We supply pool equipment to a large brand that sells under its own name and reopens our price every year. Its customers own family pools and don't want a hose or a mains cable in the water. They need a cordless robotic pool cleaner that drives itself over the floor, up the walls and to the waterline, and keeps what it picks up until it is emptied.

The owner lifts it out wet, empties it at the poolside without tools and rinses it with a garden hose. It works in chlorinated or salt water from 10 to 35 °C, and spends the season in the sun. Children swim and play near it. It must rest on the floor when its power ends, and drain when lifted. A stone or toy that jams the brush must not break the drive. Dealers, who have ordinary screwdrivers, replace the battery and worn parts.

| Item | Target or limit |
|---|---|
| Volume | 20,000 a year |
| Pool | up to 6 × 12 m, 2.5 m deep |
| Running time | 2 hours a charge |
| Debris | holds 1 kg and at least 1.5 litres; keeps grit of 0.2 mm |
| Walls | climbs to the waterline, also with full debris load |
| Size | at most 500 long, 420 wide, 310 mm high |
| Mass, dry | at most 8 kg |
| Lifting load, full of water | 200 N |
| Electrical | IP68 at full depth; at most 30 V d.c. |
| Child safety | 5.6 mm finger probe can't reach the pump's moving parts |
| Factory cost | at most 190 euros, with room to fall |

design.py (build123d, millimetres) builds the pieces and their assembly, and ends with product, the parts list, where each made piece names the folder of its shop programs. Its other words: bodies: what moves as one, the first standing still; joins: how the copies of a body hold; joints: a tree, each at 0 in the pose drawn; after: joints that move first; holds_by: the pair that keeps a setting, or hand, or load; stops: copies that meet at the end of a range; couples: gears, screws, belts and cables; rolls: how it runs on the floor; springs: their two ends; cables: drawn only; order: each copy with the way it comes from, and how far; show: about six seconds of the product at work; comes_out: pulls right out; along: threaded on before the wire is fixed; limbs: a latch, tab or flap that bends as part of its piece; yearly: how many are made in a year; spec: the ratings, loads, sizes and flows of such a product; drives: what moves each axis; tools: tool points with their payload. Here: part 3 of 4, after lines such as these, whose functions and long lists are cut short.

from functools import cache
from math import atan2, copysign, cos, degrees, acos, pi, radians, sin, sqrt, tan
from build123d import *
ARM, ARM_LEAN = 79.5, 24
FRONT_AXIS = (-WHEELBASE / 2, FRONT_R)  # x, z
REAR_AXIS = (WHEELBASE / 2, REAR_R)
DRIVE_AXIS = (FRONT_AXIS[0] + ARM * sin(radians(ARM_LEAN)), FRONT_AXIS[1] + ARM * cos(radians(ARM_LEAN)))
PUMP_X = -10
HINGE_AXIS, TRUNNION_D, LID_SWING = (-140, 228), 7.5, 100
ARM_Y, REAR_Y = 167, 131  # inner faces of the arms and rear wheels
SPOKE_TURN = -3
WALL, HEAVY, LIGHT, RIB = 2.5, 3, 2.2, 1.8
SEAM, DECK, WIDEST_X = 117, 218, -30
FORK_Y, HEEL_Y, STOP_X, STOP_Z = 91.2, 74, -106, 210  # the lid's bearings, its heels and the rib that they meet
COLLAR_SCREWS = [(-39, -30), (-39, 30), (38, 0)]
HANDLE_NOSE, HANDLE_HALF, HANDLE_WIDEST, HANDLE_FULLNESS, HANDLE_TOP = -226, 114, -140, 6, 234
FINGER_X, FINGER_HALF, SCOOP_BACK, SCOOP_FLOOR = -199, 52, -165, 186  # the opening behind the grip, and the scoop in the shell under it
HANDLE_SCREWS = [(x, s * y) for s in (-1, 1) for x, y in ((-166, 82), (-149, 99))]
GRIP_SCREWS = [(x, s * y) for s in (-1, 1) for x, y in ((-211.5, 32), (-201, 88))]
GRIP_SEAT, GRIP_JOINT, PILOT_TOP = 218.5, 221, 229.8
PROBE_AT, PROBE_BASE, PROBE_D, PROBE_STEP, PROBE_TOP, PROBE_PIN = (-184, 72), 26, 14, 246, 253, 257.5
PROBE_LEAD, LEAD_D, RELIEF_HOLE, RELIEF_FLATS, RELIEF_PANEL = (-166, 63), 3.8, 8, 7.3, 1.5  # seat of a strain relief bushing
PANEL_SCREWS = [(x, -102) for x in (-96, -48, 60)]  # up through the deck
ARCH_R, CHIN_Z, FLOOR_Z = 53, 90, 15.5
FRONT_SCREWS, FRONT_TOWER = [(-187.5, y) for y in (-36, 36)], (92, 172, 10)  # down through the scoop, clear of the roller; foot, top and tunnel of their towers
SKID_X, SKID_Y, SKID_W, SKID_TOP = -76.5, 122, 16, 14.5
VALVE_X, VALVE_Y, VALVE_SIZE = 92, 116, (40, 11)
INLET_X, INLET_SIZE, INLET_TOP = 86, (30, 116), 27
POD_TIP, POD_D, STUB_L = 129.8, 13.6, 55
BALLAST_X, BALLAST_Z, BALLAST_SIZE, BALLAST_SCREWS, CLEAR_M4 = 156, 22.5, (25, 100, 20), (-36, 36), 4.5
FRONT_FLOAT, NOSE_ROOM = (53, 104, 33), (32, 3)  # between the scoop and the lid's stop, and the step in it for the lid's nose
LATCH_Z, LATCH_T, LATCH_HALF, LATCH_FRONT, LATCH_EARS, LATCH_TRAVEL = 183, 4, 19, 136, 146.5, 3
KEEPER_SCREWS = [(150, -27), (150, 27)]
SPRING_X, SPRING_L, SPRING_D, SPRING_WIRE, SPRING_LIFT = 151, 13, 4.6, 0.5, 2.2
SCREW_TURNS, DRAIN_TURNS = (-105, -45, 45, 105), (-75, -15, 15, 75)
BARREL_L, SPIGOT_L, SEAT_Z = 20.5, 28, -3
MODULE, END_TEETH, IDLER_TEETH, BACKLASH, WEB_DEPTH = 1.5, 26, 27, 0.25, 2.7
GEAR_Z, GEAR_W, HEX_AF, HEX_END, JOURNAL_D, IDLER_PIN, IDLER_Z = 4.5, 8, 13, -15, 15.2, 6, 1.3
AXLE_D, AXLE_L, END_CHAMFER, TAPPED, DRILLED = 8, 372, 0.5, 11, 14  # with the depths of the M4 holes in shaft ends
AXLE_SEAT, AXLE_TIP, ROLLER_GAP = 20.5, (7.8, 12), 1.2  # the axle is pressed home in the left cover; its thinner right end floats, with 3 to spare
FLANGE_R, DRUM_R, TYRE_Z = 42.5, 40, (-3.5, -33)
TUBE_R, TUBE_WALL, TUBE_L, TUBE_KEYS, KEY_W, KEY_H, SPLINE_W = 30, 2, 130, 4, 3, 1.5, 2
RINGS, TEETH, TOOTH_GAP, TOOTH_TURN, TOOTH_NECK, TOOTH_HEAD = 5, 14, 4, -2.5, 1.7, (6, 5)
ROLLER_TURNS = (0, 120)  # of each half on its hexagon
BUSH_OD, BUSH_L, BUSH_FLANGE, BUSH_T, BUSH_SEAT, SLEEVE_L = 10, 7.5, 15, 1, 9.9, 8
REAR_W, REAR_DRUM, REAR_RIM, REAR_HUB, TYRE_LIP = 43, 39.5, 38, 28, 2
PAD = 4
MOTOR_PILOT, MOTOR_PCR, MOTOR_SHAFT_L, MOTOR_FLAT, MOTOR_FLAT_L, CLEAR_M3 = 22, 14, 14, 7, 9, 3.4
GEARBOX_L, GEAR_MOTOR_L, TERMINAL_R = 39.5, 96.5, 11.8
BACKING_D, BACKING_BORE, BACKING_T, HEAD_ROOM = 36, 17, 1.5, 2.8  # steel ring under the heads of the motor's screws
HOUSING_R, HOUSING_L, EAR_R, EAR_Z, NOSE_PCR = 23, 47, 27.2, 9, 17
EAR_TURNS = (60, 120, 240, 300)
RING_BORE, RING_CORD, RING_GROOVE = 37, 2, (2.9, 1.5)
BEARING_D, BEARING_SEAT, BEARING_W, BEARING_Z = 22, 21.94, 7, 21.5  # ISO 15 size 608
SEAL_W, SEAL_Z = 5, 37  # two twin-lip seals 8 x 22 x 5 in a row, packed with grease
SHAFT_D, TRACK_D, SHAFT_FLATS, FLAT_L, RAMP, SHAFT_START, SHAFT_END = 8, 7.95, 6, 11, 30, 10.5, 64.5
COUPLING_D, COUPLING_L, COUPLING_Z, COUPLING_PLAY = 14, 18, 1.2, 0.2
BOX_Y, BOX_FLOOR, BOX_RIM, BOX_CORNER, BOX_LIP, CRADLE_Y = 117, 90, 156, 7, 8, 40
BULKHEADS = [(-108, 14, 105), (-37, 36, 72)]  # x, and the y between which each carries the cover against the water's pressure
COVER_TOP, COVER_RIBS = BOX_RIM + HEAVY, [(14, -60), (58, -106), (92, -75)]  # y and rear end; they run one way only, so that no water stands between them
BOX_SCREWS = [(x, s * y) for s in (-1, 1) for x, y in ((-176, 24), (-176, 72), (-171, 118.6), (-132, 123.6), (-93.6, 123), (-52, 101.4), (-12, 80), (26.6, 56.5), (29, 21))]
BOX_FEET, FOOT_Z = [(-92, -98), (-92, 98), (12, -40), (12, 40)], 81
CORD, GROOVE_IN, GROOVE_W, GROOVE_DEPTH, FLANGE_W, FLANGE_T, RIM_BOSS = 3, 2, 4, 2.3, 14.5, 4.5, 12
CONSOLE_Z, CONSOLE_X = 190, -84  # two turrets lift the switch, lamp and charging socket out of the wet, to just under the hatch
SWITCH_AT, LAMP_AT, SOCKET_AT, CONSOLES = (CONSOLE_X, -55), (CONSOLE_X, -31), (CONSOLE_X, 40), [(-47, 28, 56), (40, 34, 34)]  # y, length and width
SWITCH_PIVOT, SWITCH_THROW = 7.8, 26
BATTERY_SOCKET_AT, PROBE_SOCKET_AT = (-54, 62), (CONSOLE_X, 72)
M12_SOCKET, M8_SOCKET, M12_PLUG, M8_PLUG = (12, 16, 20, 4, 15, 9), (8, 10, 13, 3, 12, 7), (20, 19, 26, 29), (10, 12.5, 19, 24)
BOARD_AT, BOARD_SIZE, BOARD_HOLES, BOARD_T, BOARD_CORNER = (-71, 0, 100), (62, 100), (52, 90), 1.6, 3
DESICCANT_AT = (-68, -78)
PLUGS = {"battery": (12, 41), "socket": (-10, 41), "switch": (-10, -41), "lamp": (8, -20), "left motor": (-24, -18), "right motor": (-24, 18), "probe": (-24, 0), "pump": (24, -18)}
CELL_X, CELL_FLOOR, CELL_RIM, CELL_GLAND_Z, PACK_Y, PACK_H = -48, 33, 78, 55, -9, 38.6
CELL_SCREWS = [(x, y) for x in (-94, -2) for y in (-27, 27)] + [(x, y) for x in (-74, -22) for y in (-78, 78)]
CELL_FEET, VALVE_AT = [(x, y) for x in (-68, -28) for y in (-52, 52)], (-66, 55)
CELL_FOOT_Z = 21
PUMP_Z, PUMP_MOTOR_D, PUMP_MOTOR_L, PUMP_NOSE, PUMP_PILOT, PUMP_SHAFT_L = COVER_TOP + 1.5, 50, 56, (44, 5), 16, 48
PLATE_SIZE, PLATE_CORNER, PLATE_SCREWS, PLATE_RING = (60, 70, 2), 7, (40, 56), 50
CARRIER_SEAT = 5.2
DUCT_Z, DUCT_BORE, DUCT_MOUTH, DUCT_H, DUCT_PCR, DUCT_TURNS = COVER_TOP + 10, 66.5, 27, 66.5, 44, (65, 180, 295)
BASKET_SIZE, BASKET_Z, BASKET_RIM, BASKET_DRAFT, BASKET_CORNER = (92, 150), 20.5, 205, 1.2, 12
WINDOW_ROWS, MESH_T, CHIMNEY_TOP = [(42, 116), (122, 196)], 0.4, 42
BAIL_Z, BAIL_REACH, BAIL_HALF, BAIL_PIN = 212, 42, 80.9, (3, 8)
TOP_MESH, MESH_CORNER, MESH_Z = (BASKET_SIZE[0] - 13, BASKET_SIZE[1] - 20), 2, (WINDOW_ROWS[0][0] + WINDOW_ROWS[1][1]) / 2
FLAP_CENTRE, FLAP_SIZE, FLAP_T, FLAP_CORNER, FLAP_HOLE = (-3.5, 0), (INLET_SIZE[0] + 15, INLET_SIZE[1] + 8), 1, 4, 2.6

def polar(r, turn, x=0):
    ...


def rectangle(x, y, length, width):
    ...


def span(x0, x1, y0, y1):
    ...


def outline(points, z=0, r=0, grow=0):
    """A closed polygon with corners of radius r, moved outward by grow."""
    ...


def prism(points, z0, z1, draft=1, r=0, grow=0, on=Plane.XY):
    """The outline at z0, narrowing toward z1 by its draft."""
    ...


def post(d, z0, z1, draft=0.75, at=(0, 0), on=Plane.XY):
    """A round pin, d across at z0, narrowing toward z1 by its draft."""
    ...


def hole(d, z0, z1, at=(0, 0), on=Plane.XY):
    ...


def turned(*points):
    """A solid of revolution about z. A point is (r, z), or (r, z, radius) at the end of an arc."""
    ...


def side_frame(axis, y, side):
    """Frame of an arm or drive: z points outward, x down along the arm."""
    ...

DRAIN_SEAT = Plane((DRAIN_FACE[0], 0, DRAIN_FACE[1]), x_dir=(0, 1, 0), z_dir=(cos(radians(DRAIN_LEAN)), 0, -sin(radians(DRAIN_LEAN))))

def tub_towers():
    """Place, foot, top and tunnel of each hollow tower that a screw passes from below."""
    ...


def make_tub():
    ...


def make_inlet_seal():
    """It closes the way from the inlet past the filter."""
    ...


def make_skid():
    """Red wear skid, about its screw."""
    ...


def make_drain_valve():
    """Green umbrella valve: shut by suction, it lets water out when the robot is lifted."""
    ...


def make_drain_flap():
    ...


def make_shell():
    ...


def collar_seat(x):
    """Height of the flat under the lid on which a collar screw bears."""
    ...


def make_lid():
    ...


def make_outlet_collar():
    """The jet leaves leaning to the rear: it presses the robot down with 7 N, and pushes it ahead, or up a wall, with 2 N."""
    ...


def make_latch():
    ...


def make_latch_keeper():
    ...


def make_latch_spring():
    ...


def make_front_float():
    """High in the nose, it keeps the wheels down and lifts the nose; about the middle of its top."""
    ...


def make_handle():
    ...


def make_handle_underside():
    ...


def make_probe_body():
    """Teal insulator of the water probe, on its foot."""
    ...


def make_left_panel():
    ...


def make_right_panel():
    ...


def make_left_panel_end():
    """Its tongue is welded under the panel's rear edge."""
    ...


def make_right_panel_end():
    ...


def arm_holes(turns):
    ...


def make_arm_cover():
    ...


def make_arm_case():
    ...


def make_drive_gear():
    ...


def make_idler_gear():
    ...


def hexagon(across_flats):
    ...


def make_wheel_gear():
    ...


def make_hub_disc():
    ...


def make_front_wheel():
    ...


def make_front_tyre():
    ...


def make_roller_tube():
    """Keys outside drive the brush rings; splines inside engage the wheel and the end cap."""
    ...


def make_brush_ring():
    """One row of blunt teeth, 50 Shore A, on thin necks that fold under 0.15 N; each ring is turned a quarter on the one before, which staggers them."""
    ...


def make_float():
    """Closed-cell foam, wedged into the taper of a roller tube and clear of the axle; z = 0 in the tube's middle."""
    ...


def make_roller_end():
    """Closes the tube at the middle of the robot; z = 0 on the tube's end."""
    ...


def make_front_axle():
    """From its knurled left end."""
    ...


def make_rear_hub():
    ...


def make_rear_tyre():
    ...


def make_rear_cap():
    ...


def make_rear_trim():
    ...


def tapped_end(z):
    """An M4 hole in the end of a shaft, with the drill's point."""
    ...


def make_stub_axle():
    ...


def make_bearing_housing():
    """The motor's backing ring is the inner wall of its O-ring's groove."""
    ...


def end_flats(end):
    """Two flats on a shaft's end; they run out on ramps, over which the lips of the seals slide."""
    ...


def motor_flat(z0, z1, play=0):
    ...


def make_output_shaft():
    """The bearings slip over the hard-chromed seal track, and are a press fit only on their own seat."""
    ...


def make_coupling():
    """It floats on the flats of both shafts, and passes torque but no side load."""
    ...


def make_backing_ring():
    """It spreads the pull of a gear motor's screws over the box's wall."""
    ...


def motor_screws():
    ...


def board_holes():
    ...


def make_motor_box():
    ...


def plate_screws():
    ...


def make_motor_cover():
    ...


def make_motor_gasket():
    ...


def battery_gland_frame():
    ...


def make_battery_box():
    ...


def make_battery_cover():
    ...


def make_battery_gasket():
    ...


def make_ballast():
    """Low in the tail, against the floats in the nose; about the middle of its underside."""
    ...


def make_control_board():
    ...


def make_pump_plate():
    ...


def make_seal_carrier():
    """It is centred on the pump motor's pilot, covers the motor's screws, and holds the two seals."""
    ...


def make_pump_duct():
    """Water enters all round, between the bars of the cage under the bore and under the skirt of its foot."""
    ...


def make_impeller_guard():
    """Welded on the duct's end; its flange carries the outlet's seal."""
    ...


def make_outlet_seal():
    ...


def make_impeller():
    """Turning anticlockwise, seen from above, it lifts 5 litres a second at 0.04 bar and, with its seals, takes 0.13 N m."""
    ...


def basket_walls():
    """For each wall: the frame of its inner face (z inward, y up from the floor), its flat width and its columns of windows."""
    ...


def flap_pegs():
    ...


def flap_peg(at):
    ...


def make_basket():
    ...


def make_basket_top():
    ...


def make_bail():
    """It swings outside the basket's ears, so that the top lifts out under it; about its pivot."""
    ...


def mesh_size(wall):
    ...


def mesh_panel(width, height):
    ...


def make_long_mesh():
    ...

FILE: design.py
def make_short_mesh():
    return mesh_panel(*mesh_size(1))


def make_top_mesh():
    return mesh_panel(*TOP_MESH)


def make_inlet_flap():
    with BuildPart() as flap:
        with BuildSketch():
            with Locations(FLAP_CENTRE):
                RectangleRounded(*FLAP_SIZE, FLAP_CORNER)
            with Locations(*flap_pegs()):
                Circle(FLAP_HOLE / 2, mode=Mode.SUBTRACT)
        extrude(amount=FLAP_T)
    return flap.part


def make_flap_strip():
    """Welded on to the basket's pegs, it holds the flap's edge down."""
    x, low = flap_pegs()[0][0], CHIMNEY_TOP + FLAP_T
    with BuildPart() as strip:
        add(prism(span(x - 3.5, x + 2.8, -INLET_SIZE[1] / 2, INLET_SIZE[1] / 2), low, low + LIGHT, 2, 2))
        add([flap_peg(at) for at in flap_pegs()], mode=Mode.SUBTRACT)
    return strip.part


# ---- Bought parts

def cross_recess(width, top, depth):
    blade = Solid.make_loft([outline(rectangle(0, 0, w, width / 5), z) for w, z in ((width, top + 0.1), (width / 3, top - depth))], ruled=True)
    return blade.fuse(Rot(0, 0, 90) * blade)


def pan_screw(d, length, head, height, tip, point):
    with BuildPart() as screw:
        add(turned((0, -length), (tip / 2, -length), (d / 2, point - length), (d / 2, 0), (head / 2, 0), (head / 2, height * 0.45), (head * 0.32, height, -head * 0.45), (0, height)))
        add(cross_recess(head * 0.6, height, height * 0.7), mode=Mode.SUBTRACT)
    return screw.part


def make_tapping_screw(d, length):
    return pan_screw(d, length, round(1.9 * d, 1), round(0.83 * d, 2), 0.2 * d, 0.8 * d)


def make_machine_screw():
    return pan_screw(4, 10, 8, 3.1, 3.1, 0.5)


def make_disc_screw():
    with BuildPart() as screw:
        add(turned((0, -10), (1.55, -10), (2, -9.5), (2, 0), (6, 0), (6, 1.6), (4.8, 2.8, -2), (0, 2.8)))
        add(cross_recess(9, 2.8, 2), mode=Mode.SUBTRACT)
    return screw.part


def make_countersunk_screw(length):
    with BuildPart() as screw:
        add(turned((0, -length), (1.2, -length), (1.5, 0.3 - length), (1.5, -1.86), (3.36, 0), (0, 0)))
        add(prism(hexagon(2), 0, -1.3, 0), mode=Mode.SUBTRACT)
    return screw.part


def make_motor_screw(length):
    return pan_screw(3, length, 5.6, 2.4, 2.4, 0.3)


def make_nut(d, across_flats, height):
    with BuildPart() as nut:
        add(prism(hexagon(across_flats), 0, height, 0))
        add(hole(d, 0, height), mode=Mode.SUBTRACT)
    return nut.part


def make_ring(bore, outside, height):
    with BuildPart() as ring:
        add(turned((bore / 2, 0), (outside / 2, 0), (outside / 2, height), (bore / 2, height)))
    return ring.part


def make_dowel(d, length):
    with BuildPart() as dowel:
        add(hole(d, 0, length))
        chamfer(dowel.edges().filter_by(GeomType.CIRCLE), d / 10)
    return dowel.part


def make_grooved_pin():
    """A ridge stands up on both sides of each of its three grooves."""
    d, length = BAIL_PIN
    with BuildPart() as pin:
        add(turned((0, -length), (0.38 * d, -length), (d / 2, 0.9 - length), (d / 2, 0), (2.6, 0), (0, 1.8, -2.78)))
        add([hole(0.42, 0, 0.9 - length, polar(d / 2 - 0.11, t + side)) for t in (0, 120, 240) for side in (-17, 17)])
        add([hole(0.5, 0, -length, polar(d / 2, t)) for t in (0, 120, 240)], mode=Mode.SUBTRACT)
    return pin.part


def make_sleeve_bush():
    r = AXLE_D / 2 + 0.04
    with BuildPart() as bush:
        add(turned((r, -SLEEVE_L), (BUSH_OD / 2 - 0.45, -SLEEVE_L), (BUSH_OD / 2, 0.8 - SLEEVE_L), (BUSH_OD / 2, 0), (r + 0.3, 0), (r, -0.3)))
    return bush.part


def make_bush():
    r, end = AXLE_D / 2 + 0.04, BUSH_T - BUSH_L
    with BuildPart() as bush:
        add(turned((r, end), (BUSH_OD / 2 - 0.45, end), (BUSH_OD / 2, end + 0.8), (BUSH_OD / 2, 0), (BUSH_FLANGE / 2, 0), (BUSH_FLANGE / 2, BUSH_T), (r + 0.3, BUSH_T), (r, BUSH_T - 0.3)))
    return bush.part


def make_shaft_seal():
    """The sprung lip faces the water, at +z; grease lies between it and the second lip."""
    case = [(10.5, 0), (11, 0.6), (11, SEAL_W - 0.6), (10.5, SEAL_W), (9.3, SEAL_W), (9, SEAL_W - 0.4), (9, 1.5)]
    lips = [(6.3, 1.5), (6, 2.2), (6.6, 3.2), (6.4, 4.4), (6, 4.8), (5.3, 4.8), (3.95, 3.7), (5.1, 1.8), (5, 1.3), (3.95, 0.4), (4.2, 0.1), (5.5, 0)]
    with BuildPart() as seal:
        add(turned(*case, *lips))
    return seal.part


def make_o_ring(bore):
    with BuildPart() as ring:
        Torus((bore + RING_CORD) / 2, RING_CORD / 2)
    return ring.part


def motor_flange():
    return [hole(SHAFT_D + 0.2, 5, -7)] + [hole(3, 0, -7, at) for at in motor_screws()]


def make_gear_motor():
    with BuildPart() as motor:
        add(turned((0, 2.5), (MOTOR_PILOT / 2, 2.5), (MOTOR_PILOT / 2, 0), (17.6, 0), (18, -0.4), (18, -GEARBOX_L + 0.5), (17.3, -GEARBOX_L), (17.9, -GEARBOX_L - 0.5),
                   (17.9, 1 - GEAR_MOTOR_L), (16.9, -GEAR_MOTOR_L), (5.7, -GEAR_MOTOR_L), (5.7, -GEAR_MOTOR_L - 2), (0, -GEAR_MOTOR_L - 2)))
        add([prism(rectangle(x, 0, 0.5, 3.2), -GEAR_MOTOR_L, -GEAR_MOTOR_L - 6, 0) for x in (-TERMINAL_R, TERMINAL_R)])
        add(motor_flange(), mode=Mode.SUBTRACT)
    return motor.part


def make_pump_motor():
    r, nose, neck = PUMP_MOTOR_D / 2, PUMP_NOSE[0] / 2, PUMP_NOSE[1]
    with BuildPart() as motor:
        add(turned((0, 4.5), (PUMP_PILOT / 2, 4.5), (PUMP_PILOT / 2, 0), (nose, 0), (nose, -neck), (r, -neck - 2), (r, 12 - PUMP_MOTOR_L), (r - 0.6, 11.5 - PUMP_MOTOR_L), (r, 11 - PUMP_MOTOR_L),
                   (r, 1.5 - PUMP_MOTOR_L), (r - 1.5, -PUMP_MOTOR_L), (0, -PUMP_MOTOR_L)))
        add(hole(6, -r + 2, -r - 2, (0, 24 - PUMP_MOTOR_L), Plane.YZ))  # grommet of its lead
        add(motor_flange(), mode=Mode.SUBTRACT)
    return motor.part


def make_gear_motor_shaft():
    with BuildPart() as shaft:
        add(hole(SHAFT_D, -7, MOTOR_SHAFT_L))
        chamfer(shaft.edges().group_by(Axis.Z)[-1], 0.4)
        add(motor_flat(MOTOR_SHAFT_L - MOTOR_FLAT_L, MOTOR_SHAFT_L + 1), mode=Mode.SUBTRACT)
    return shaft.part


def make_pump_motor_shaft():
    with BuildPart() as shaft:
        add(hole(SHAFT_D, -7, PUMP_SHAFT_L))
        chamfer(shaft.edges().group_by(Axis.Z)[-1], END_CHAMFER)
        add([tapped_end(PUMP_SHAFT_L), *end_flats(PUMP_SHAFT_L)], mode=Mode.SUBTRACT)
    return shaft.part


def make_battery_pack():
    """Twelve 18650 cells of 3.35 Ah in two rows, on their holder, with the protection board on top."""
    with BuildPart() as pack:
        with BuildSketch(Plane.YZ):
            with Locations((0, 18.5)):
                with GridLocations(19, 18.6, 6, 2):
                    Circle(9.2)
                Rectangle(103, 26)
        extrude(amount=33, both=True)
        add(prism(rectangle(0, 0, 50, 100), PACK_H - 2.1, PACK_H, 0))
    return pack.part


def make_pack_pad():
    """Foam 5 thick, as the cover squeezes it on to the pack."""
    with BuildPart() as pad:
        add(prism(rectangle(0, 0, 40, 90), 0, CELL_RIM - CELL_FLOOR - HEAVY - PACK_H, 0))
    return pad.part


def make_strain_relief():
    with BuildPart() as bushing:
        r = RELIEF_HOLE / 2
        add(turned((1.9, 0), (r - 0.1, 0), (r - 0.1, -1.7), (r + 0.5, -1.7), (r - 0.9, -7.2), (1.9, -7.2)))
        add(prism(rectangle(0, 0, 20, RELIEF_FLATS - 0.2), -8, 0, 0), mode=Mode.INTERSECT)
        add(turned((1.9, 0), (5.5, 0), (5.5, 4), (4.7, 4.8), (1.9, 4.8)).intersect(prism(rectangle(0, 0, 20, RELIEF_FLATS + 2.4), 0, 5, 0)).solid())
    return bushing.part


def make_gland():
    """Body and dome nut of a cable gland, its sealing ring's seat at z = 1."""
    with BuildPart() as gland:
        add(turned((0, -11), (5.3, -11), (6, -10.3), (6, 1), (6.2, 5), (7.2, 6), (7.2, 15), (4.7, 21, -7), (0, 21)))
        add([prism(hexagon(15), z0, z1, 0) for z0, z1 in ((1, 5), (6, 13.5))])
        add(hole(6.2, -12, 22), mode=Mode.SUBTRACT)
    return gland.part


def make_relief_valve():
    """One-way: the pool's pressure shuts it, gas from a failing cell opens it. Its sealing ring's seat is at z = 1."""
    with BuildPart() as valve:
        add(turned((0, -8), (5.3, -8), (6, -7.3), (6, 1), (7.5, 1), (7.5, 5.5), (7, 6), (0, 6)))
        add(prism(hexagon(16), 1, 4, 0))
        add(hole(7, -8, 2), mode=Mode.SUBTRACT)
    return valve.part


def make_switch_body():
    """Toggle switch, on the top of its case. Water pressure bears on the lever's ball, and can't throw it."""
    with BuildPart() as body:
        add([prism(rectangle(0, 0, 29, 17.5), 0, -20, 0, 1.5), hole(12, 0, 12)])
        add([prism(rectangle(x, 0, 0.8, 6.3), -20, -28, 0) for x in (-9.5, 0)])
        add(hole(8.2, SWITCH_PIVOT - 4.1, 12), mode=Mode.SUBTRACT)
    return body.part


def make_switch_lever():
    """About its ball."""
    with BuildPart() as lever:
        Sphere(4)
        add(turned((0, 0), (1.8, 0), (3, 18.7), (0, 21.7, -3.01)))
    return lever.part


def make_lamp():
    with BuildPart() as lamp:
        add(turned((0, -18), (4, -18), (4, 0), (5, 0), (5, 1), (4.4, 1.5), (2.5, 1.5), (0, 2.5, -3.7)))
    return lamp.part


def make_socket(size, pins):
    """Panel socket, on the seat of its flange."""
    mate, body, flange, face, tail, depth = size
    with BuildPart() as socket:
        add(turned((0, -tail), (body / 2, -tail), (body / 2, 0), (flange / 2, 0), (flange / 2, face - 0.4), (flange / 2 - 0.4, face), (mate / 2, face), (mate / 2, face - depth),
                   (0.35 * mate, face - depth), (0.35 * mate, face - 0.5), (0, face - 0.5)))
        with PolarLocations(0.23 * mate, pins):
            add(hole(1.4, -tail, -tail - 4))
            add(hole(1.05, face, face - depth), mode=Mode.SUBTRACT)
    return socket.part


def make_plug_ring(socket, size):
    """The screw ring of a cable plug, on the socket's mouth."""
    mate, depth, grip = socket[0], socket[5] - 0.5, size[0]
    with BuildPart() as ring:
        add(turned((mate / 2 - 1, -depth), (mate / 2, -depth), (mate / 2, 0), (grip / 2, 0), (grip / 2, 5), (mate / 2 - 1, 5)))
    return ring.part


def make_plug(socket, size):
    """Body of an angled cable plug, on the socket's mouth; the cable leaves along +x."""
    (_, body, bend, arm), mate, depth = size, socket[0], socket[5] - 0.5
    with BuildPart() as plug_body:
        add([hole(mate - 2.1, -depth, 5), hole(body - 0.5, 5, bend - depth + body / 2 + 0.5), post(body - 2, 0, arm, 4, (0, bend - depth), Plane.YZ)])
        add(hole(0.7 * mate + 0.2, -depth, 0), mode=Mode.SUBTRACT)
    return plug_body.part


def make_socket_cap():
    with BuildPart() as cap:
        add(turned((4.5, -7), (6, -7), (6, 0), (9, 0), (9, 6), (8, 7), (0, 7), (0, 0), (4.5, 0)))
        with PolarLocations(9.4, 12):
            add(hole(2, 1, 8), mode=Mode.SUBTRACT)
    return cap.part


def make_probe_tag():
    with BuildPart() as tag:
        with BuildSketch():
            Circle(3.2)
            with Locations((0, 6)):
                Rectangle(3, 9)
            Circle(1.6, mode=Mode.SUBTRACT)
        extrude(amount=0.5)
    return tag.part


def make_desiccant():
    with BuildPart() as sachet:
        add(prism(rectangle(0, 0, 26, 18), 0, 8, 10, 4))
    return sachet.part


# ---- Where the copies go; copy 1 is on the left, 2 on the right, 3 on the pump

SIDES = (-1, 1)
ARMS = [side_frame(DRIVE_AXIS, ARM_Y, s).location for s in SIDES]
HUBS = [arm * Pos(ARM, 0, 0) for arm in ARMS]
ROLLERS = [hub * Rot(0, 0, turn) for hub, turn in zip(HUBS, ROLLER_TURNS)]

UNITS = [side_frame(DRIVE_AXIS, BOX_Y, s).location for s in SIDES]
REARS = [Plane((REAR_AXIS[0], s * REAR_Y, REAR_AXIS[1]), x_dir=(cos(radians(SPOKE_TURN)), 0, sin(radians(SPOKE_TURN))), z_dir=(0, s, 0)).location for s in SIDES]
PUMP, DUCT, BASKET = Pos(PUMP_X, 0, PUMP_Z), Pos(PUMP_X, 0, DUCT_Z), Pos(INLET_X, 0, 0)
CARRIER = PUMP * Pos(0, 0, PLATE_SIZE[2])
SEAL_SEATS = [unit * Pos(0, 0, SEAL_Z) for unit in UNITS] + [CARRIER * Pos(0, 0, CARRIER_SEAT)]
FLIP = Rot(180, 0, 0)
# Fittings in the boxes' walls, each on the outer face; a sealing ring 1 thick lies under its flange, or for the switch on its case, inside the wall
GLAND, VALVE = battery_gland_frame().location, Pos(*VALVE_AT, CELL_RIM + HEAVY)
SWITCH, LAMP, CHARGE = Pos(*SWITCH_AT, CONSOLE_Z) * Rot(0, 0, 90), Pos(*LAMP_AT, CONSOLE_Z), Pos(*SOCKET_AT, CONSOLE_Z)
BATTERY_PORT, PROBE_PORT = Pos(*BATTERY_SOCKET_AT, COVER_TOP) * Rot(0, 0, 90), Pos(*PROBE_SOCKET_AT, COVER_TOP) * Rot(0, 0, 180)
ON_RING, BEHIND = Pos(0, 0, 1), Pos(0, 0, -HEAVY) * FLIP
SWITCH_CASE = SWITCH * Pos(0, 0, -HEAVY - 1)
BATTERY_MOUTH, PROBE_MOUTH, CHARGE_MOUTH = (port * ON_RING * Pos(0, 0, size[3]) for port, size in ((BATTERY_PORT, M12_SOCKET), (PROBE_PORT, M8_SOCKET), (CHARGE, M12_SOCKET)))
PROBE_TAG = Pos(*PROBE_AT, HANDLE_TOP - HEAVY - 0.5) * Rot(0, 0, degrees(atan2(PROBE_LEAD[1] - PROBE_AT[1], PROBE_LEAD[0] - PROBE_AT[0])) - 90)
TUBE_END = TYRE_Z[1] - TUBE_L

if __name__ == "__main__":
    large, small, tiny = make_tapping_screw(3.5, 13), make_tapping_screw(2.9, 9.5), make_tapping_screw(2.2, 9.5)
    machine_screw, disc_screw, motor_screw, pump_screw = make_machine_screw(), make_disc_screw(), make_motor_screw(10), make_motor_screw(8)
    skid, valve, float_core, stub = make_skid(), make_drain_valve(), make_float(), make_stub_axle()
    case, cover, disc, idler_pin, bail_pin = make_arm_case(), make_arm_cover(), make_hub_disc(), make_dowel(IDLER_PIN, 14), make_grooved_pin()
    drive_gear, idler, wheel_gear = make_drive_gear(), make_idler_gear(), make_wheel_gear()
    wheel, tyre, tube, brush, roller_end, bush = make_front_wheel(), make_front_tyre(), make_roller_tube(), make_brush_ring(), make_roller_end(), make_bush()
    rear_hub, rear_tyre, cap, trim, washer = make_rear_hub(), make_rear_tyre(), make_rear_cap(), make_rear_trim(), make_ring(4.3, 12, 1)
    housing, shaft, seal, o_ring = make_bearing_housing(), make_output_shaft(), make_shaft_seal(), make_o_ring(RING_BORE)
    inner_ring, outer_ring = make_ring(SHAFT_D, 12.5, BEARING_W), make_ring(12.9, BEARING_D, BEARING_W)
    gear_motor, motor_shaft, coupling, backing_ring = make_gear_motor(), make_gear_motor_shaft(), make_coupling(), make_backing_ring()
    long_mesh, short_mesh, sleeve = make_long_mesh(), make_short_mesh(), make_sleeve_bush()
    assembly = Compound(children=[
        Pos() * make_tub(),  # Tub-1
        *[Pos(SKID_X, s * SKID_Y, 0) * skid for s in SIDES],  # Skid
        *[Pos(SKID_X, s * SKID_Y, SKID_TOP + WALL) * small for s in SIDES],  # Skid screw
        *[Pos(VALVE_X, s * VALVE_Y, FLOOR_Z) * valve for s in SIDES],  # Drain valve
        DRAIN_SEAT.location * make_drain_flap(),  # Drain flap-1
        Pos(INLET_X, 0, FLOOR_Z + HEAVY) * make_inlet_seal(),  # Inlet seal-1
        Pos() * make_shell(),  # Shell-1
        *[Pos(*at, top - HEAVY) * FLIP * large for at, _, top, _ in tub_towers()[:4]],  # Shell screw
        *[Pos(*at, SCOOP_FLOOR) * large for at in FRONT_SCREWS],  # Front screw
        Pos(STOP_X - 2 - FRONT_FLOAT[0] / 2, 0, DECK - WALL) * make_front_float(),  # Front float-1
        Pos() * make_left_panel(),  # Left panel-1
        Pos() * make_right_panel(),  # Right panel-1
        Pos() * make_left_panel_end(),  # Left panel end-1
        Pos() * make_right_panel_end(),  # Right panel end-1
        *[Pos(x, -s * y, DECK - WALL) * FLIP * small for s in SIDES for x, y in PANEL_SCREWS],  # Panel screw
        Pos() * make_handle(),  # Handle-1
        Pos() * make_handle_underside(),  # Handle underside-1
        *[Pos(*at, DECK - WALL) * FLIP * large for at in HANDLE_SCREWS],  # Handle screw
        *[Pos(*at, GRIP_SEAT) * FLIP * small for at in GRIP_SCREWS],  # Grip screw
        Pos(*PROBE_AT, HANDLE_TOP) * make_probe_body(),  # Probe body-1
        Pos(*PROBE_AT, PROBE_PIN) * make_countersunk_screw(30),  # Probe electrode-1
        PROBE_TAG * make_probe_tag(),  # Probe tag-1
        PROBE_TAG * FLIP * make_nut(3, 5.5, 2.4),  # Probe nut-1
        Pos(*PROBE_LEAD, DECK) * make_strain_relief(),  # Strain relief-1
        Pos() * make_lid(),  # Lid-1
        Pos() * make_outlet_collar(),  # Outlet collar-1
        *[Pos(x, y, collar_seat(x)) * FLIP * small for x, y in COLLAR_SCREWS],  # Collar screw
        Pos() * make_latch(),  # Latch-1
        Pos() * make_latch_keeper(),  # Latch keeper-1
        Pos(SPRING_X, 0, LATCH_Z + SPRING_LIFT) * Rot(0, 90, 0) * make_latch_spring(),  # Latch spring-1
        *[Pos(*at, LATCH_Z - 0.3 - WALL) * FLIP * small for at in KEEPER_SCREWS],  # Keeper screw
        *[arm * case for arm in ARMS],  # Arm case
        *[arm * cover for arm in ARMS],  # Arm cover
        *[arm * Pos(*at, LIGHT) * FLIP * tiny for arm in ARMS for at in arm_holes(SCREW_TURNS)],  # Arm cover screw
        *[arm * Pos(*polar(NOSE_PCR, t), SEAT_Z + WALL) * large for arm in ARMS for t in range(45, 360, 90)],  # Arm screw
        *[arm * drive_gear for arm in ARMS],  # Drive gear
        *[arm * Pos(ARM / 2, 0, 0) * idler for arm in ARMS],  # Idler gear
        *[arm * Pos(ARM / 2, 0, IDLER_Z) * idler_pin for arm in ARMS],  # Idler pin
        *[hub * wheel_gear for hub in HUBS],  # Wheel gear
        *[arm * disc for arm in ARMS],  # Hub disc
        *[unit * Pos(0, 0, SHAFT_END + 1.8) * Rot(0, 0, 34) * disc_screw for unit in UNITS],  # Disc screw
        HUBS[0] * Pos(0, 0, AXLE_SEAT) * FLIP * make_front_axle(),  # Front axle-1
        *[roller * wheel for roller in ROLLERS],  # Front wheel
        *[roller * tyre for roller in ROLLERS],  # Front tyre
        *[roller * Pos(0, 0, TYRE_Z[1]) * tube for roller in ROLLERS],  # Roller tube
        *[roller * Pos(0, 0, TYRE_Z[1] - TUBE_L / 2) * float_core for roller in ROLLERS],  # Float
        *[roller * Pos(0, 0, TYRE_Z[1] - k * TUBE_L / RINGS) * Rot(0, 0, 90 * k) * brush for roller in ROLLERS for k in range(RINGS)],  # Brush ring
        *[roller * Pos(0, 0, TUBE_END) * roller_end for roller in ROLLERS],  # Roller end
        *[hub * Pos(0, 0, HEX_END - 0.7) * sleeve for hub in HUBS],  # Wheel bush
        *[hub * Pos(0, 0, ROLLER_GAP - ARM_Y) * FLIP * bush for hub in HUBS],  # Roller bush
        *[rear * Pos(0, 0, POD_TIP - REAR_Y - 24.5) * stub for rear in REARS],  # Stub axle
        *[rear * rear_hub for rear in REARS],  # Rear hub
        *[rear * rear_tyre for rear in REARS],  # Rear tyre
        *[rear * place * bush for rear in REARS for place in (FLIP, Pos(0, 0, REAR_HUB))],  # Rear bush
        *[rear * Pos(0, 0, REAR_HUB + 1.3) * washer for rear in REARS],  # Wheel washer
        *[rear * Pos(0, 0, REAR_HUB + 2.3) * machine_screw for rear in REARS],  # Wheel screw
        *[rear * cap for rear in REARS],  # Rear cap
        *[rear * trim for rear in REARS],  # Rear trim
        Pos() * make_motor_box(),  # Motor box-1
        Pos(0, 0, BOX_RIM - GROOVE_DEPTH / 2) * make_motor_gasket(),  # Motor gasket-1
        Pos() * make_motor_cover(),  # Motor cover-1
        *[Pos(*at, COVER_TOP) * large for at in BOX_SCREWS],  # Motor cover screw
        *[Pos(*at, FOOT_Z - HEAVY) * FLIP * large for at in BOX_FEET],  # Motor box screw
        *[unit * Pos(0, 0, -PAD) * gear_motor for unit in UNITS],  # Gear motor
        *[unit * Pos(0, 0, -PAD) * motor_shaft for unit in UNITS],  # Gear motor shaft
        *[unit * backing_ring for unit in UNITS],  # Backing ring
        *[unit * Pos(*at, BACKING_T) * motor_screw for unit in UNITS for at in motor_screws()],  # Motor screw
        *[unit * Pos(0, 0, COUPLING_Z) * coupling for unit in UNITS],  # Coupling
        *[unit * shaft for unit in UNITS],  # Output shaft
        *[unit * housing for unit in UNITS],  # Bearing housing
        *[place * Pos(0, 0, RING_GROOVE[1] / 2) * o_ring for place in (*UNITS, CARRIER)],  # Housing O-ring
        *[unit * Pos(0, 0, BEARING_Z + k * BEARING_W) * outer_ring for unit in UNITS for k in (0, 1)],  # Bearing outer ring
        *[unit * Pos(0, 0, BEARING_Z + k * BEARING_W) * inner_ring for unit in UNITS for k in (0, 1)],  # Bearing inner ring
        *[seat * Pos(0, 0, k * SEAL_W) * seal for seat in SEAL_SEATS for k in (0, 1)],  # Shaft seal
        *[unit * Pos(*polar(EAR_R, t), EAR_Z + HEAVY) * large for unit in UNITS for t in EAR_TURNS],  # Housing screw
        PUMP * make_pump_motor(),  # Pump motor-1
        PUMP * make_pump_motor_shaft(),  # Pump motor shaft-1
        PUMP * Pos(0, 0, -RING_GROOVE[1] / 2) * make_o_ring(PLATE_RING),  # Plate O-ring-1
        PUMP * make_pump_plate(),  # Pump plate-1
        *[CARRIER * Pos(*at) * pump_screw for at in motor_screws()],  # Pump motor screw
        CARRIER * make_seal_carrier(),  # Seal carrier-1
        *[CARRIER * Pos(*at, HEAVY) * large for at in plate_screws()],  # Carrier screw
        PUMP * Pos(0, 0, PUMP_SHAFT_L - FLAT_L) * make_impeller(),  # Impeller-1
        PUMP * Pos(0, 0, PUMP_SHAFT_L + 2) * machine_screw,  # Impeller screw-1
        DUCT * make_pump_duct(),  # Pump duct-1
        *[DUCT * Pos(*polar(DUCT_PCR, t), HEAVY) * large for t in DUCT_TURNS],  # Duct screw
        DUCT * Pos(0, 0, DUCT_H) * make_impeller_guard(),  # Impeller guard-1
        DUCT * Pos(0, 0, DUCT_H + WALL) * make_outlet_seal(),  # Outlet seal-1
        Pos(*BOARD_AT) * make_control_board(),  # Control board-1
        *[Pos(*at, BOARD_AT[2] + BOARD_T) * small for at in board_holes()],  # Board screw
        Pos(*DESICCANT_AT, BOX_FLOOR + HEAVY) * make_desiccant(),  # Desiccant-1
        SWITCH_CASE * make_switch_body(),  # Power switch-1
        SWITCH_CASE * Pos(0, 0, SWITCH_PIVOT) * Rot(0, SWITCH_THROW / 2, 0) * make_switch_lever(),  # Switch lever-1
        SWITCH_CASE * make_ring(12.1, 16, 1),  # Switch seal-1
        SWITCH * make_nut(12, 14, 2.5),  # Switch nut-1
        LAMP * ON_RING * make_lamp(),  # Status lamp-1
        LAMP * make_ring(8.1, 10, 1),  # Lamp seal-1
        LAMP * BEHIND * make_nut(8, 10, 2),  # Lamp nut-1
        CHARGE * ON_RING * make_socket(M12_SOCKET, 3),  # Charging socket-1
        CHARGE * make_ring(16.1, 20, 1),  # Socket seal-1
        CHARGE * BEHIND * make_nut(16, 19, 3),  # Socket nut-1
        CHARGE_MOUTH * make_socket_cap(),  # Socket cap-1
        BATTERY_PORT * ON_RING * make_socket(M12_SOCKET, 5),  # Battery socket-1
        BATTERY_PORT * make_ring(16.1, 20, 1),  # Battery socket seal-1
        BATTERY_PORT * BEHIND * make_nut(16, 19, 3),  # Battery socket nut-1
        BATTERY_MOUTH * make_plug(M12_SOCKET, M12_PLUG),  # Battery plug-1
        BATTERY_MOUTH * make_plug_ring(M12_SOCKET, M12_PLUG),  # Battery plug ring-1
        PROBE_PORT * ON_RING * make_socket(M8_SOCKET, 3),  # Probe socket-1
        PROBE_PORT * make_ring(10.1, 13, 1),  # Probe socket seal-1
        PROBE_PORT * BEHIND * make_nut(10, 12, 2.5),  # Probe socket nut-1
        PROBE_MOUTH * make_plug(M8_SOCKET, M8_PLUG),  # Probe plug-1
        PROBE_MOUTH * make_plug_ring(M8_SOCKET, M8_PLUG),  # Probe plug ring-1
        GLAND * make_gland(),  # Cable gland-1
        GLAND * make_ring(12.1, 15, 1),  # Gland seal-1
        GLAND * BEHIND * make_nut(12, 18, 5),  # Gland nut-1
        VALVE * make_relief_valve(),  # Relief valve-1
        VALVE * make_ring(12.1, 15, 1),  # Valve seal-1
        VALVE * BEHIND * make_nut(12, 15, 3),  # Valve nut-1
        Pos(BALLAST_X, 0, BALLAST_Z) * make_ballast(),  # Ballast-1
        *[Pos(BALLAST_X, y, BALLAST_Z - HEAVY) * FLIP * machine_screw for y in BALLAST_SCREWS],  # Ballast screw
        Pos() * make_battery_box(),  # Battery box-1
        Pos(CELL_X, PACK_Y, CELL_FLOOR + HEAVY) * make_battery_pack(),  # Battery pack-1
        Pos(CELL_X, PACK_Y, CELL_FLOOR + HEAVY + PACK_H) * make_pack_pad(),  # Pack pad-1
        Pos(0, 0, CELL_RIM - GROOVE_DEPTH / 2) * make_battery_gasket(),  # Battery gasket-1
        Pos() * make_battery_cover(),  # Battery cover-1
        *[Pos(*at, CELL_RIM + HEAVY) * large for at in CELL_SCREWS],  # Battery cover screw
        *[Pos(*at, CELL_FOOT_Z - HEAVY) * FLIP * large for at in CELL_FEET],  # Battery box screw
        BASKET * make_basket(),  # Basket-1
        *[BASKET * frame.location * Pos(0, MESH_Z, -MESH_T) * long_mesh for frame, _, _ in basket_walls()[::2]],  # Long mesh
        *[BASKET * frame.location * Pos(0, MESH_Z, -MESH_T) * short_mesh for frame, _, _ in basket_walls()[1::2]],  # Short mesh
        BASKET * Pos(0, 0, CHIMNEY_TOP) * make_inlet_flap(),  # Inlet flap-1
        BASKET * make_flap_strip(),  # Flap strip-1
        BASKET * make_basket_top(),  # Basket top-1
        BASKET * Pos(0, 0, BASKET_RIM) * make_top_mesh(),  # Top mesh-1
        BASKET * Pos(0, 0, BAIL_Z) * make_bail(),  # Bail-1
        *[BASKET * Pos(0, s * BAIL_HALF, BAIL_Z) * Rot(-90 * s, 0, 0) * bail_pin for s in SIDES],  # Bail pin
    ])


# ---- The product

def copies(name, first, last=None):
    return [f"{name}-{k}" for k in range(first, (last or first) + 1)]


def nth(name, k, count):
    """The copies that belong to unit k, where each unit has count of them."""
    return copies(name, (k - 1) * count + 1, k * count)


def made(material, finish, *names, **more):
    return {name: {"folder": name.lower().replace(" ", "_"), "material": material, "finish": finish, **more} for name in names}


def stainless(size, *names):
    return {name: {"bought": size, "material": "stainless steel 316", "finish": "stainless steel"} for name in names}


def unit_of(title, *parts):
    return {name: {"bought": title, "material": material, "finish": finish, "grams": grams, **({"threads": threads} if threads else {})} for name, material, finish, grams, threads in parts}


def thread(male, d, pitch, z0, z1, at=(0, 0)):
    return {"male": male, "d": d, "pitch": pitch, "from": [*at, z0], "to": [*at, z1]}


def put(names, way=None, travel=30, **more):
    return {"put": [names] if isinstance(names, str) else names, **({"from": list(way), "travel": travel} if way else {}), **more}


def point(axis, y=0):
    return [axis[0], y, axis[1]]


def wire(d, finish, *points):
    return {"d": d, "finish": finish, "through": [["frame", list(at), list(way)] for at, way in points]}


def plug(name, dx=0, dy=0):
    return (BOARD_AT[0] + PLUGS[name][0] + dx, BOARD_AT[1] + PLUGS[name][1] + dy, BOARD_AT[2] + 6)


UP, DOWN, FORE, AFT, ACROSS = (0, 0, 1), (0, 0, -1), (-1, 0, 0), (1, 0, 0), [0, -1, 0]
OUT = {1: (0, -1, 0), 2: (0, 1, 0), 3: UP}
IN = {k: tuple(-v for v in way) for k, way in OUT.items()}
HANDS = {1: "left", 2: "right"}
RED, BLACK, SATIN, GREY, BLUE = "#d8101e plastic", "#0c0c0d plastic", "#1f1f22 plastic", "#4a4b50 plastic", "#0c84d8 plastic"
MOTOR_THREADS = [thread(False, 3, 0.5, 0, -7, at) for at in motor_screws()]
M12_THREADS = [thread(True, 16, 1.5, -15, 0), thread(False, 12, 1, -5, 4)]


def fitting(title, body, seal, nut, d, pitch, nut_height, *more):
    """A bought fitting in a box's wall: its body, sealing ring and nut, and what else belongs to it."""
    return unit_of(title, body, (seal, "rubber EPDM", "black rubber", 0.1, None), (*nut, [thread(False, d, pitch, 0, nut_height)]), *more)


def drive_steps(k):
    """Each bearing is pressed by the ring that is tight: first on to the shaft, then into the housing. The seals follow, and the cartridge slips into the coupling."""
    rings = [put([outer, inner], OUT[k], 45) for outer, inner in zip(nth("Bearing outer ring", k, 2), nth("Bearing inner ring", k, 2))]
    return [put([f"Gear motor-{k}", f"Gear motor shaft-{k}"], path=[[(MOTOR_SHAFT_L + 0.3) * v for v in IN[k]], [0, 0, 60]]),
            put(f"Backing ring-{k}", OUT[k], 15), put(nth("Motor screw", k, 4), OUT[k], 15), put(f"Coupling-{k}", OUT[k], 12),
            {"group": f"cartridge {k}", "steps": [
                put(f"Bearing housing-{k}"), {"group": f"shaft {k}", "steps": [put(f"Output shaft-{k}"), *rings]}, put(f"@shaft {k}", IN[k], 70),
                *[put(seal, OUT[k]) for seal in nth("Shaft seal", k, 2)], put(f"Housing O-ring-{k}", IN[k], 5)]},
            put(f"@cartridge {k}", OUT[k], 25), put(nth("Housing screw", k, 4), OUT[k], 15)]


def fitting_steps(seal, body, nut, way=UP):
    return [put(f"{seal}-1", way, 5), put(f"{body}-1", way, 25), put(f"{nut}-1", tuple(-v for v in way), 40)]


def arm_group(k):
    return {"group": f"{HANDS[k]} arm", "steps": [
        put(f"Arm case-{k}"), put(f"Idler pin-{k}", OUT[k], 10), put(f"Wheel gear-{k}", OUT[k]), put(f"Idler gear-{k}", OUT[k], 15),
        put(f"Arm cover-{k}", OUT[k], 20), put(nth("Arm cover screw", k, 8), IN[k], 35)]}


def roller_group(k):
    return {"group": f"{HANDS[k]} brush", "steps": [
        put(f"Front wheel-{k}"), put(f"Wheel bush-{k}", OUT[k]), put(f"Front tyre-{k}", IN[k], 45), put(f"Roller tube-{k}", IN[k], 20),
        *[put(ring, IN[k], TUBE_L + 5) for ring in nth("Brush ring", k, RINGS)], put(f"Float-{k}", IN[k], TUBE_L / 2 + 5), put(f"Roller end-{k}", IN[k], 15), put(f"Roller bush-{k}", IN[k], 12)]}


def rear_wheel_steps(k):
    inner, outer = nth("Rear bush", k, 2)
    return [{"group": f"{HANDS[k]} wheel", "steps": [put(f"Rear hub-{k}"), put(inner, IN[k], 12), put(outer, OUT[k], 22), put(f"Rear tyre-{k}", IN[k], 42)]},
            put(f"@{HANDS[k]} wheel", OUT[k], 35), put(f"Wheel washer-{k}", OUT[k], 12), put(f"Wheel screw-{k}", OUT[k], 20),
            {"group": f"{HANDS[k]} cap", "steps": [put(f"Rear cap-{k}"), put(f"Rear trim-{k}", OUT[k], 6)]}, put(f"@{HANDS[k]} cap", OUT[k], 20)]


def panel_steps(k):
    hand = HANDS[k].title()
    return [{"group": f"{HANDS[k]} side", "steps": [put(f"{hand} panel-1"), put(f"{hand} panel end-1", IN[k], 40)]},
            put(f"@{HANDS[k]} side", UP, 60), put(nth("Panel screw", k, 3), DOWN, 12)]


def motor_wires(k):
    """Both leads of a gear motor, through the gap in the bulkhead."""
    s, leads = SIDES[k - 1], []
    for x, finish, lane in ((-TERMINAL_R, "red plastic", 8), (TERMINAL_R, "black plastic", 4)):
        tag = (UNITS[k - 1] * Pos(x, 0, -PAD - GEAR_MOTOR_L - 4.5)).position
        leads.append(wire(1.6, finish, (tag, AFT), ((BULKHEADS[0][0], s * lane, 122), AFT), (plug(f"{HANDS[k]} motor", 0, s * (lane - 6) * 0.6), DOWN)))
    return leads


def tail(port, size, x=0, y=0):
    """The solder cups behind a panel socket."""
    return (port * ON_RING * Pos(x, y, -size[4] - 4)).position


def plug_end(mouth, socket, size):
    return (mouth * Pos(size[3], 0, size[2] - socket[5] + 0.5)).position


product = {
    "name": "Cordless robotic pool cleaner",
    "yearly": 20000,
    "pieces": {
        **made("ASA", BLACK, "Tub", "Handle", "Handle underside"),
        **made("ASA", RED, "Shell", "Lid"),
        **made("ASA", SATIN, "Left panel", "Right panel", "Outlet collar", "Rear cap"),
        **made("ASA", BLUE, "Left panel end", "Right panel end", "Rear trim"),
        **made("ASA", GREY, "Arm case", "Arm cover"),
        **made("ASA", "#6ec6cc plastic", "Probe body", threads=[thread(False, 3, 0.5, 0, PROBE_TOP - HANDLE_TOP)]),
        **made("ABS", SATIN, "Latch keeper", "Pump duct", "Impeller guard", "Roller tube", "Roller end"),
        **made("PC-ABS", "#8b9096 plastic", "Motor box", "Motor cover", "Battery box", "Battery cover"),
        **made("acetal (POM)", SATIN, "Latch", "Hub disc"),
        **made("acetal (POM)", "white plastic", "Drive gear", "Idler gear", "Wheel gear"),
        **made("PBT-GF30", SATIN, "Bearing housing", "Seal carrier"),
        **made("PA6-GF30", SATIN, "Impeller"),
        **made("PP", RED, "Skid"),
        **made("PP", GREY, "Front wheel"),
        **made("PP", SATIN, "Rear hub"),
        **made("PP", "#d9dadc plastic", "Basket", "Basket top", "Flap strip", "Bail"),
        **{f"{name} mesh": {"bought": f"woven PP filter mesh, 180 microns, 35 per cent open, cut {w:g} x {h:g}", "material": "fabric", "finish": "white fabric", "grams": round(w * h * 1e-4, 1)}
           for name, (w, h) in (("Long", mesh_size(0)), ("Short", mesh_size(1)), ("Top", TOP_MESH))},
        **made("TPE", "#77706f rubber", "Front tyre"),
        **made("TPE", "black rubber", "Rear tyre", "Brush ring", "Drain flap"),
        **made("silicone", "#0c8a3c rubber", "Drain valve"),
        **made("silicone", "#9aa0a6 rubber", "Inlet flap"),
        **made("silicone", "#b5482f rubber", "Motor gasket", "Battery gasket"),
        **made("foam", "white foam", "Float", "Front float"),
        **made("foam", "black foam", "Inlet seal", "Outlet seal"),
        **made("stainless steel 316", "stainless steel", "Front axle", "Stub axle", "Output shaft", "Ballast", "Pump plate", "Backing ring"),
        **made("sintered steel", "steel", "Coupling"),
        **made("stainless steel 304", "stainless steel", "Latch spring"),
        **made("FR4", "green", "Control board"),
        **stainless("TAPPING 3.5x13", "Shell screw", "Front screw", "Handle screw", "Arm screw", "Motor cover screw", "Motor box screw", "Housing screw", "Carrier screw", "Duct screw", "Battery cover screw", "Battery box screw"),
        **stainless("TAPPING 2.9x9.5", "Skid screw", "Panel screw", "Grip screw", "Collar screw", "Keeper screw", "Board screw"),
        **stainless("TAPPING 2.2x9.5", "Arm cover screw"),
        # Machine screws carry a dry nylon locking patch (DIN 267-28), which does the plastics no harm and isn't drawn
        **stainless("ISO7045 M4x10", "Wheel screw", "Impeller screw", "Ballast screw"),
        **stainless("ISO7045 M3x10", "Motor screw"),
        **stainless("ISO7045 M3x8", "Pump motor screw"),
        **stainless("ISO10642 M3x30", "Probe electrode"),
        **stainless("ISO4032 M3", "Probe nut"),
        **stainless("ISO2338 6x14", "Idler pin"),
        "Bearing outer ring": {"bought": "BEARING 608"},
        "Bearing inner ring": {"bought": "BEARING 608"},
        "Housing O-ring": {"bought": "ORING 37x2", "material": "rubber EPDM"},
        "Plate O-ring": {"bought": "ORING 50x2", "material": "rubber EPDM"},
        **unit_of("wafer head screw M4 x 10, cross recess, A4 blackened", ("Disc screw", "stainless steel 316", "blackened steel", 3, [thread(True, 4, 0.7, 0, -10)])),
        **unit_of("large washer ISO7093 M4, 12 x 1, A4", ("Wheel washer", "stainless steel 316", "stainless steel", 0.8, None)),
        **unit_of("solder tag M3, stainless", ("Probe tag", "stainless steel 316", "stainless steel", 0.2, None)),
        **unit_of("flanged plain bush 8 x 10 x 7.5, flange 15, plastic", *[(name, "acetal (POM)", "dark grey plastic", 0.45, None) for name in ("Roller bush", "Rear bush")]),
        **unit_of("plain sleeve bush 8 x 10 x 8, plastic", ("Wheel bush", "acetal (POM)", "dark grey plastic", 0.3, None)),
        **unit_of("grooved pin 3 x 8, round head, stainless A4, ISO 8746", ("Bail pin", "stainless steel 316", "stainless steel", 0.6, None)),
        **unit_of("strain relief bushing, hole 8 x 7.3, round cord 3.8", ("Strain relief", "PA6", "black plastic", 0.54, None)),
        **unit_of("foam pad 40 x 90 x 5, EPDM, self-adhesive", ("Pack pad", "foam", "black foam", 2, None)),
        **unit_of("rotary shaft seal 8 x 22 x 5, twin lip, fkm, stainless spring, greased, 0.5 bar", ("Shaft seal", "rubber FKM", "black rubber", 3.5, None)),
        **unit_of("brushed motor 24 V 25 W with planetary gearbox 36 mm, 100 to 1, 60 rpm, 3 N m", ("Gear motor", "steel and zinc", "steel", 397, MOTOR_THREADS), ("Gear motor shaft", "steel C45", "steel", 11, None)),
        **unit_of("brushless motor 50 mm with driver, 24 V 45 W, 3000 rpm, 0.14 N m, long shaft of hard-chromed stainless",
                  ("Pump motor", "steel and aluminium", "blackened steel", 450, MOTOR_THREADS), ("Pump motor shaft", "stainless steel 316", "chrome", 20, [thread(False, 4, 0.7, PUMP_SHAFT_L, PUMP_SHAFT_L - TAPPED)])),
        **unit_of("lithium-ion battery pack 6S2P 18650, 22.2 V 6.7 Ah, with protection board, fuse and thermistor", ("Battery pack", "lithium-ion cells", "#2a62c9 plastic", 620, None)),
        **fitting("toggle switch 12 mm, on-off, 10 A 28 V, sealed, IP68", ("Power switch", "PA6 and brass", "black plastic", 21, [thread(True, 12, 1, 0, 12)]),
                  "Switch seal", ("Switch nut", "stainless steel 316", "stainless steel", 1.1), 12, 1, 2.5, ("Switch lever", "stainless steel 316", "stainless steel", 5.5, None)),
        **fitting("panel indicator LED 8 mm, green, 5 mA, IP68", ("Status lamp", "stainless steel 316", "stainless steel", 4, [thread(True, 8, 0.75, -12, 0)]),
                  "Lamp seal", ("Lamp nut", "nickel brass", "nickel", 0.6), 8, 0.75, 2),
        **fitting("circular connector M12 A, 3 pins, panel socket with sealing cap, 4 A, IP68", ("Charging socket", "stainless steel 316", "stainless steel", 20, M12_THREADS),
                  "Socket seal", ("Socket nut", "nickel brass", "nickel", 2.8), 16, 1.5, 3, ("Socket cap", "PA6", "black plastic", 2.5, [thread(True, 12, 1, -7, 0)])),
        **fitting("circular connector M12 B, 5 pins, panel socket, 4 A a pin, IP68", ("Battery socket", "stainless steel 316", "stainless steel", 20, M12_THREADS),
                  "Battery socket seal", ("Battery socket nut", "nickel brass", "nickel", 2.8), 16, 1.5, 3),
        **fitting("circular connector M8 A, 3 pins, panel socket, screened, IP68", ("Probe socket", "stainless steel 316", "stainless steel", 6, [thread(True, 10, 0.75, -12, 0), thread(False, 8, 1, -4, 3)]),
                  "Probe socket seal", ("Probe socket nut", "nickel brass", "nickel", 1), 10, 0.75, 2.5),
        **unit_of("circular connector M12 B, 5 pins, angled plug moulded on its cable, IP68",
                  ("Battery plug", "TPU", "black plastic", 9, None), ("Battery plug ring", "stainless steel 316", "stainless steel", 12, [thread(True, 12, 1, -8.5, 0)])),
        **unit_of("circular connector M8 A, 3 pins, angled plug moulded on its screened cable, IP68",
                  ("Probe plug", "TPU", "black plastic", 3, None), ("Probe plug ring", "stainless steel 316", "stainless steel", 2.7, [thread(True, 8, 1, -6.5, 0)])),
        **fitting("cable gland M12 x 1.5, long thread, cable 3.5 to 7 mm, nylon, IP68", ("Cable gland", "PA6", "light grey", 4, [thread(True, 12, 1.5, 1, -11)]),
                  "Gland seal", ("Gland nut", "PA6", "light grey", 1), 12, 1.5, 5),
        **fitting("pressure relief valve M12 x 1.5 for battery cases, opens at 0.3 bar, IP68", ("Relief valve", "PA6", "black plastic", 2, [thread(True, 12, 1.5, 1, -8)]),
                  "Valve seal", ("Valve nut", "PA6", "black plastic", 0.3), 12, 1.5, 3),
        **unit_of("silica gel desiccant sachet 3 g, self-adhesive", ("Desiccant", "paper", "white", 3, None)),
    },
    "bodies": {
        "frame": ["Tub-1"],
        **{f"{hand} drive": [f"Gear motor shaft-{k}", f"Coupling-{k}", f"Output shaft-{k}", *nth("Bearing inner ring", k, 2), f"Drive gear-{k}", f"Hub disc-{k}", f"Disc screw-{k}"] for k, hand in HANDS.items()},
        **{f"{hand} idler": [f"Idler gear-{k}"] for k, hand in HANDS.items()},
        **{f"{hand} roller": [f"Front wheel-{k}", f"Wheel gear-{k}", f"Front tyre-{k}", f"Roller tube-{k}", f"Float-{k}", f"Roller end-{k}", *nth("Brush ring", k, RINGS), f"Wheel bush-{k}", f"Roller bush-{k}"] for k, hand in HANDS.items()},
        **{f"{hand} rear wheel": [f"Rear hub-{k}", f"Rear tyre-{k}", f"Rear cap-{k}", f"Rear trim-{k}", *nth("Rear bush", k, 2)] for k, hand in HANDS.items()},
        "impeller": ["Pump motor shaft-1", "Impeller-1", "Impeller screw-1"],
        "lid": ["Lid-1", "Outlet collar-1", *copies("Collar screw", 1, 3)],
        "latch": ["Latch-1"],
        "basket": ["Basket-1", "Basket top-1", "Top mesh-1", "Inlet flap-1", "Flap strip-1", *copies("Long mesh", 1, 2), *copies("Short mesh", 1, 2)],
        "bail": ["Bail-1", *copies("Bail pin", 1, 2)],
        "switch": ["Switch lever-1"],
    },

    "joins": [
        *[join for k in HANDS for join in (
            [f"Drain valve-{k}", "Tub-1", "snap"], [f"Stub axle-{k}", "Tub-1", "press"], [f"Float-{k}", f"Roller tube-{k}", "press"], *[[f"Idler pin-{k}", f"Arm {half}-{k}", "press"] for half in ("case", "cover")],
            [f"Front tyre-{k}", f"Front wheel-{k}", "press"], [f"Rear tyre-{k}", f"Rear hub-{k}", "press"], [f"Rear cap-{k}", f"Rear hub-{k}", "snap"], [f"Rear trim-{k}", f"Rear cap-{k}", "weld"],
            [f"Wheel bush-{k}", f"Front wheel-{k}", "press"], [f"Roller bush-{k}", f"Roller end-{k}", "press"], *[[bush, f"Rear hub-{k}", "press"] for bush in nth("Rear bush", k, 2)],
            ["Basket-1", f"Long mesh-{k}", "overmould"], ["Basket-1", f"Short mesh-{k}", "overmould"], [f"Bail pin-{k}", "Bail-1", "press"])],
        *[[name, f"Bearing housing-{k}", "press"] for k in HANDS for name in nth("Shaft seal", k, 2) + nth("Bearing outer ring", k, 2)],
        *[[name, "Seal carrier-1", "press"] for name in nth("Shaft seal", 3, 2)],
        # The journals are ground to k5 and drawn at their nominal size
        *[[name, f"Output shaft-{k}", "press"] for k in HANDS for name in nth("Bearing inner ring", k, 2)],
        *[[f"{hand.title()} panel end-1", f"{hand.title()} panel-1", "weld"] for hand in HANDS.values()], ["Drain flap-1", "Tub-1", "snap"], ["Basket top-1", "Top mesh-1", "overmould"],
        ["Inlet flap-1", "Basket-1", "press"], ["Flap strip-1", "Basket-1", "weld"], ["Desiccant-1", "Motor box-1", "glue"],
        ["Basket top-1", "Basket-1", "rests"],  # it lifts out under the raised bail; in use, ribs of the lid hold it down
        ["Pack pad-1", "Battery pack-1", "glue"], ["Strain relief-1", "Shell-1", "snap"],
        ["Front float-1", "Shell-1", "glue"], ["Front axle-1", "Arm cover-1", "press"], ["Impeller guard-1", "Pump duct-1", "weld"], ["Outlet seal-1", "Impeller guard-1", "glue"], ["Inlet seal-1", "Tub-1", "glue"],
    ],
    "joints": [
        *[{"name": f"{hand} {name}", "type": "hinge", "on": "frame", "moves": f"{hand} {name}", "at": point(axis, SIDES[k - 1] * y), "axis": ACROSS}
          for k, hand in HANDS.items() for name, axis, y in (("drive", DRIVE_AXIS, BOX_Y + BEARING_Z + BEARING_W), ("idler", [(a + b) / 2 for a, b in zip(DRIVE_AXIS, FRONT_AXIS)], ARM_Y + GEAR_Z + GEAR_W / 2),
                                                              ("roller", FRONT_AXIS, ARM_Y / 2), ("rear wheel", REAR_AXIS, REAR_Y + REAR_HUB / 2))],
        {"name": "impeller", "type": "hinge", "on": "frame", "moves": "impeller", "at": [PUMP_X, 0, PUMP_Z], "axis": list(UP)},
        {"name": "latch", "type": "slide", "on": "frame", "moves": "latch", "at": [SPRING_X, 0, LATCH_Z + LATCH_T / 2], "axis": list(FORE), "range": [0, LATCH_TRAVEL]},
        {"name": "lid", "type": "hinge", "on": "frame", "moves": "lid", "at": point(HINGE_AXIS), "axis": ACROSS, "range": [0, LID_SWING], "after": {"latch": LATCH_TRAVEL}},
        {"name": "basket", "type": "slide", "on": "frame", "moves": "basket", "at": [INLET_X, 0, BASKET_Z], "axis": list(UP), "range": [0, 210], "comes_out": True, "holds_by": "hand", "after": {"latch": LATCH_TRAVEL, "lid": LID_SWING}},
        {"name": "bail", "type": "hinge", "on": "basket", "moves": "bail", "at": [INLET_X, 0, BAIL_Z], "axis": [0, 1, 0], "range": [0, 180], "holds_by": "hand", "after": {"latch": LATCH_TRAVEL, "lid": LID_SWING}},
        {"name": "switch", "type": "hinge", "on": "frame", "moves": "switch", "at": list((SWITCH_CASE * Pos(0, 0, SWITCH_PIVOT)).position), "axis": list(AFT), "range": [0, SWITCH_THROW],
         "holds_by": ["Switch lever-1", "Power switch-1"]},
    ],
    "stops": [
        {"joint": "lid", "at": 0, "between": ["Lid-1", "Shell-1"]}, {"joint": "lid", "at": LID_SWING, "between": ["Lid-1", "Shell-1"]},
        {"joint": "latch", "at": 0, "between": ["Latch-1", "Latch keeper-1"]}, {"joint": "latch", "at": LATCH_TRAVEL, "between": ["Latch-1", "Latch keeper-1"]},
        {"joint": "basket", "at": 0, "between": ["Basket-1", "Tub-1"]},
        {"joint": "bail", "at": 0, "between": ["Bail-1", "Basket top-1"]}, {"joint": "bail", "at": 180, "between": ["Bail-1", "Basket top-1"]},
    ],
    "couples": [couple for k, hand in HANDS.items() for couple in (
        {"follows": f"{hand} idler", "drive": f"{hand} roller", "ratio": -END_TEETH / IDLER_TEETH, "between": [f"Idler gear-{k}", f"Wheel gear-{k}"]},
        {"follows": f"{hand} drive", "drive": f"{hand} idler", "ratio": -IDLER_TEETH / END_TEETH, "between": [f"Drive gear-{k}", f"Idler gear-{k}"]})],
    "drives": [
        *[{"joint": f"{hand} roller", "by": [f"Gear motor-{k}", f"Gear motor shaft-{k}"], "rated": 1, "peak": 3, "speed": 240} for k, hand in HANDS.items()],
        {"joint": "impeller", "by": ["Pump motor-1", "Pump motor shaft-1"], "rated": 0.14, "peak": 0.2, "speed": 16800},
    ],
    "tools": [{"on": "Basket-1", "at": [INLET_X, 0, CHIMNEY_TOP], "payload_kg": 1}],
    "rolls": {"along": list(FORE), "wheels": [[f"{hand} {joint}", f"{tyre}-{k}"] for k, hand in HANDS.items() for joint, tyre in (("roller", "Front tyre"), ("rear wheel", "Rear tyre"))]},
    "limbs": [{"name": "inlet flap", "of": "Inlet flap-1", "box": [[-INLET_SIZE[0] / 2 - 3, -70, -1], [30, 70, 2]], "at": [INLET_X - INLET_SIZE[0] / 2 - 3, 0, CHIMNEY_TOP + FLAP_T / 2], "axis": ACROSS, "range": [0, 60]}],
    "springs": [{"copy": "Latch spring-1", "from": ["frame", [SPRING_X, 0, LATCH_Z + SPRING_LIFT]], "to": ["latch", [SPRING_X + SPRING_L, 0, LATCH_Z + SPRING_LIFT]]}],
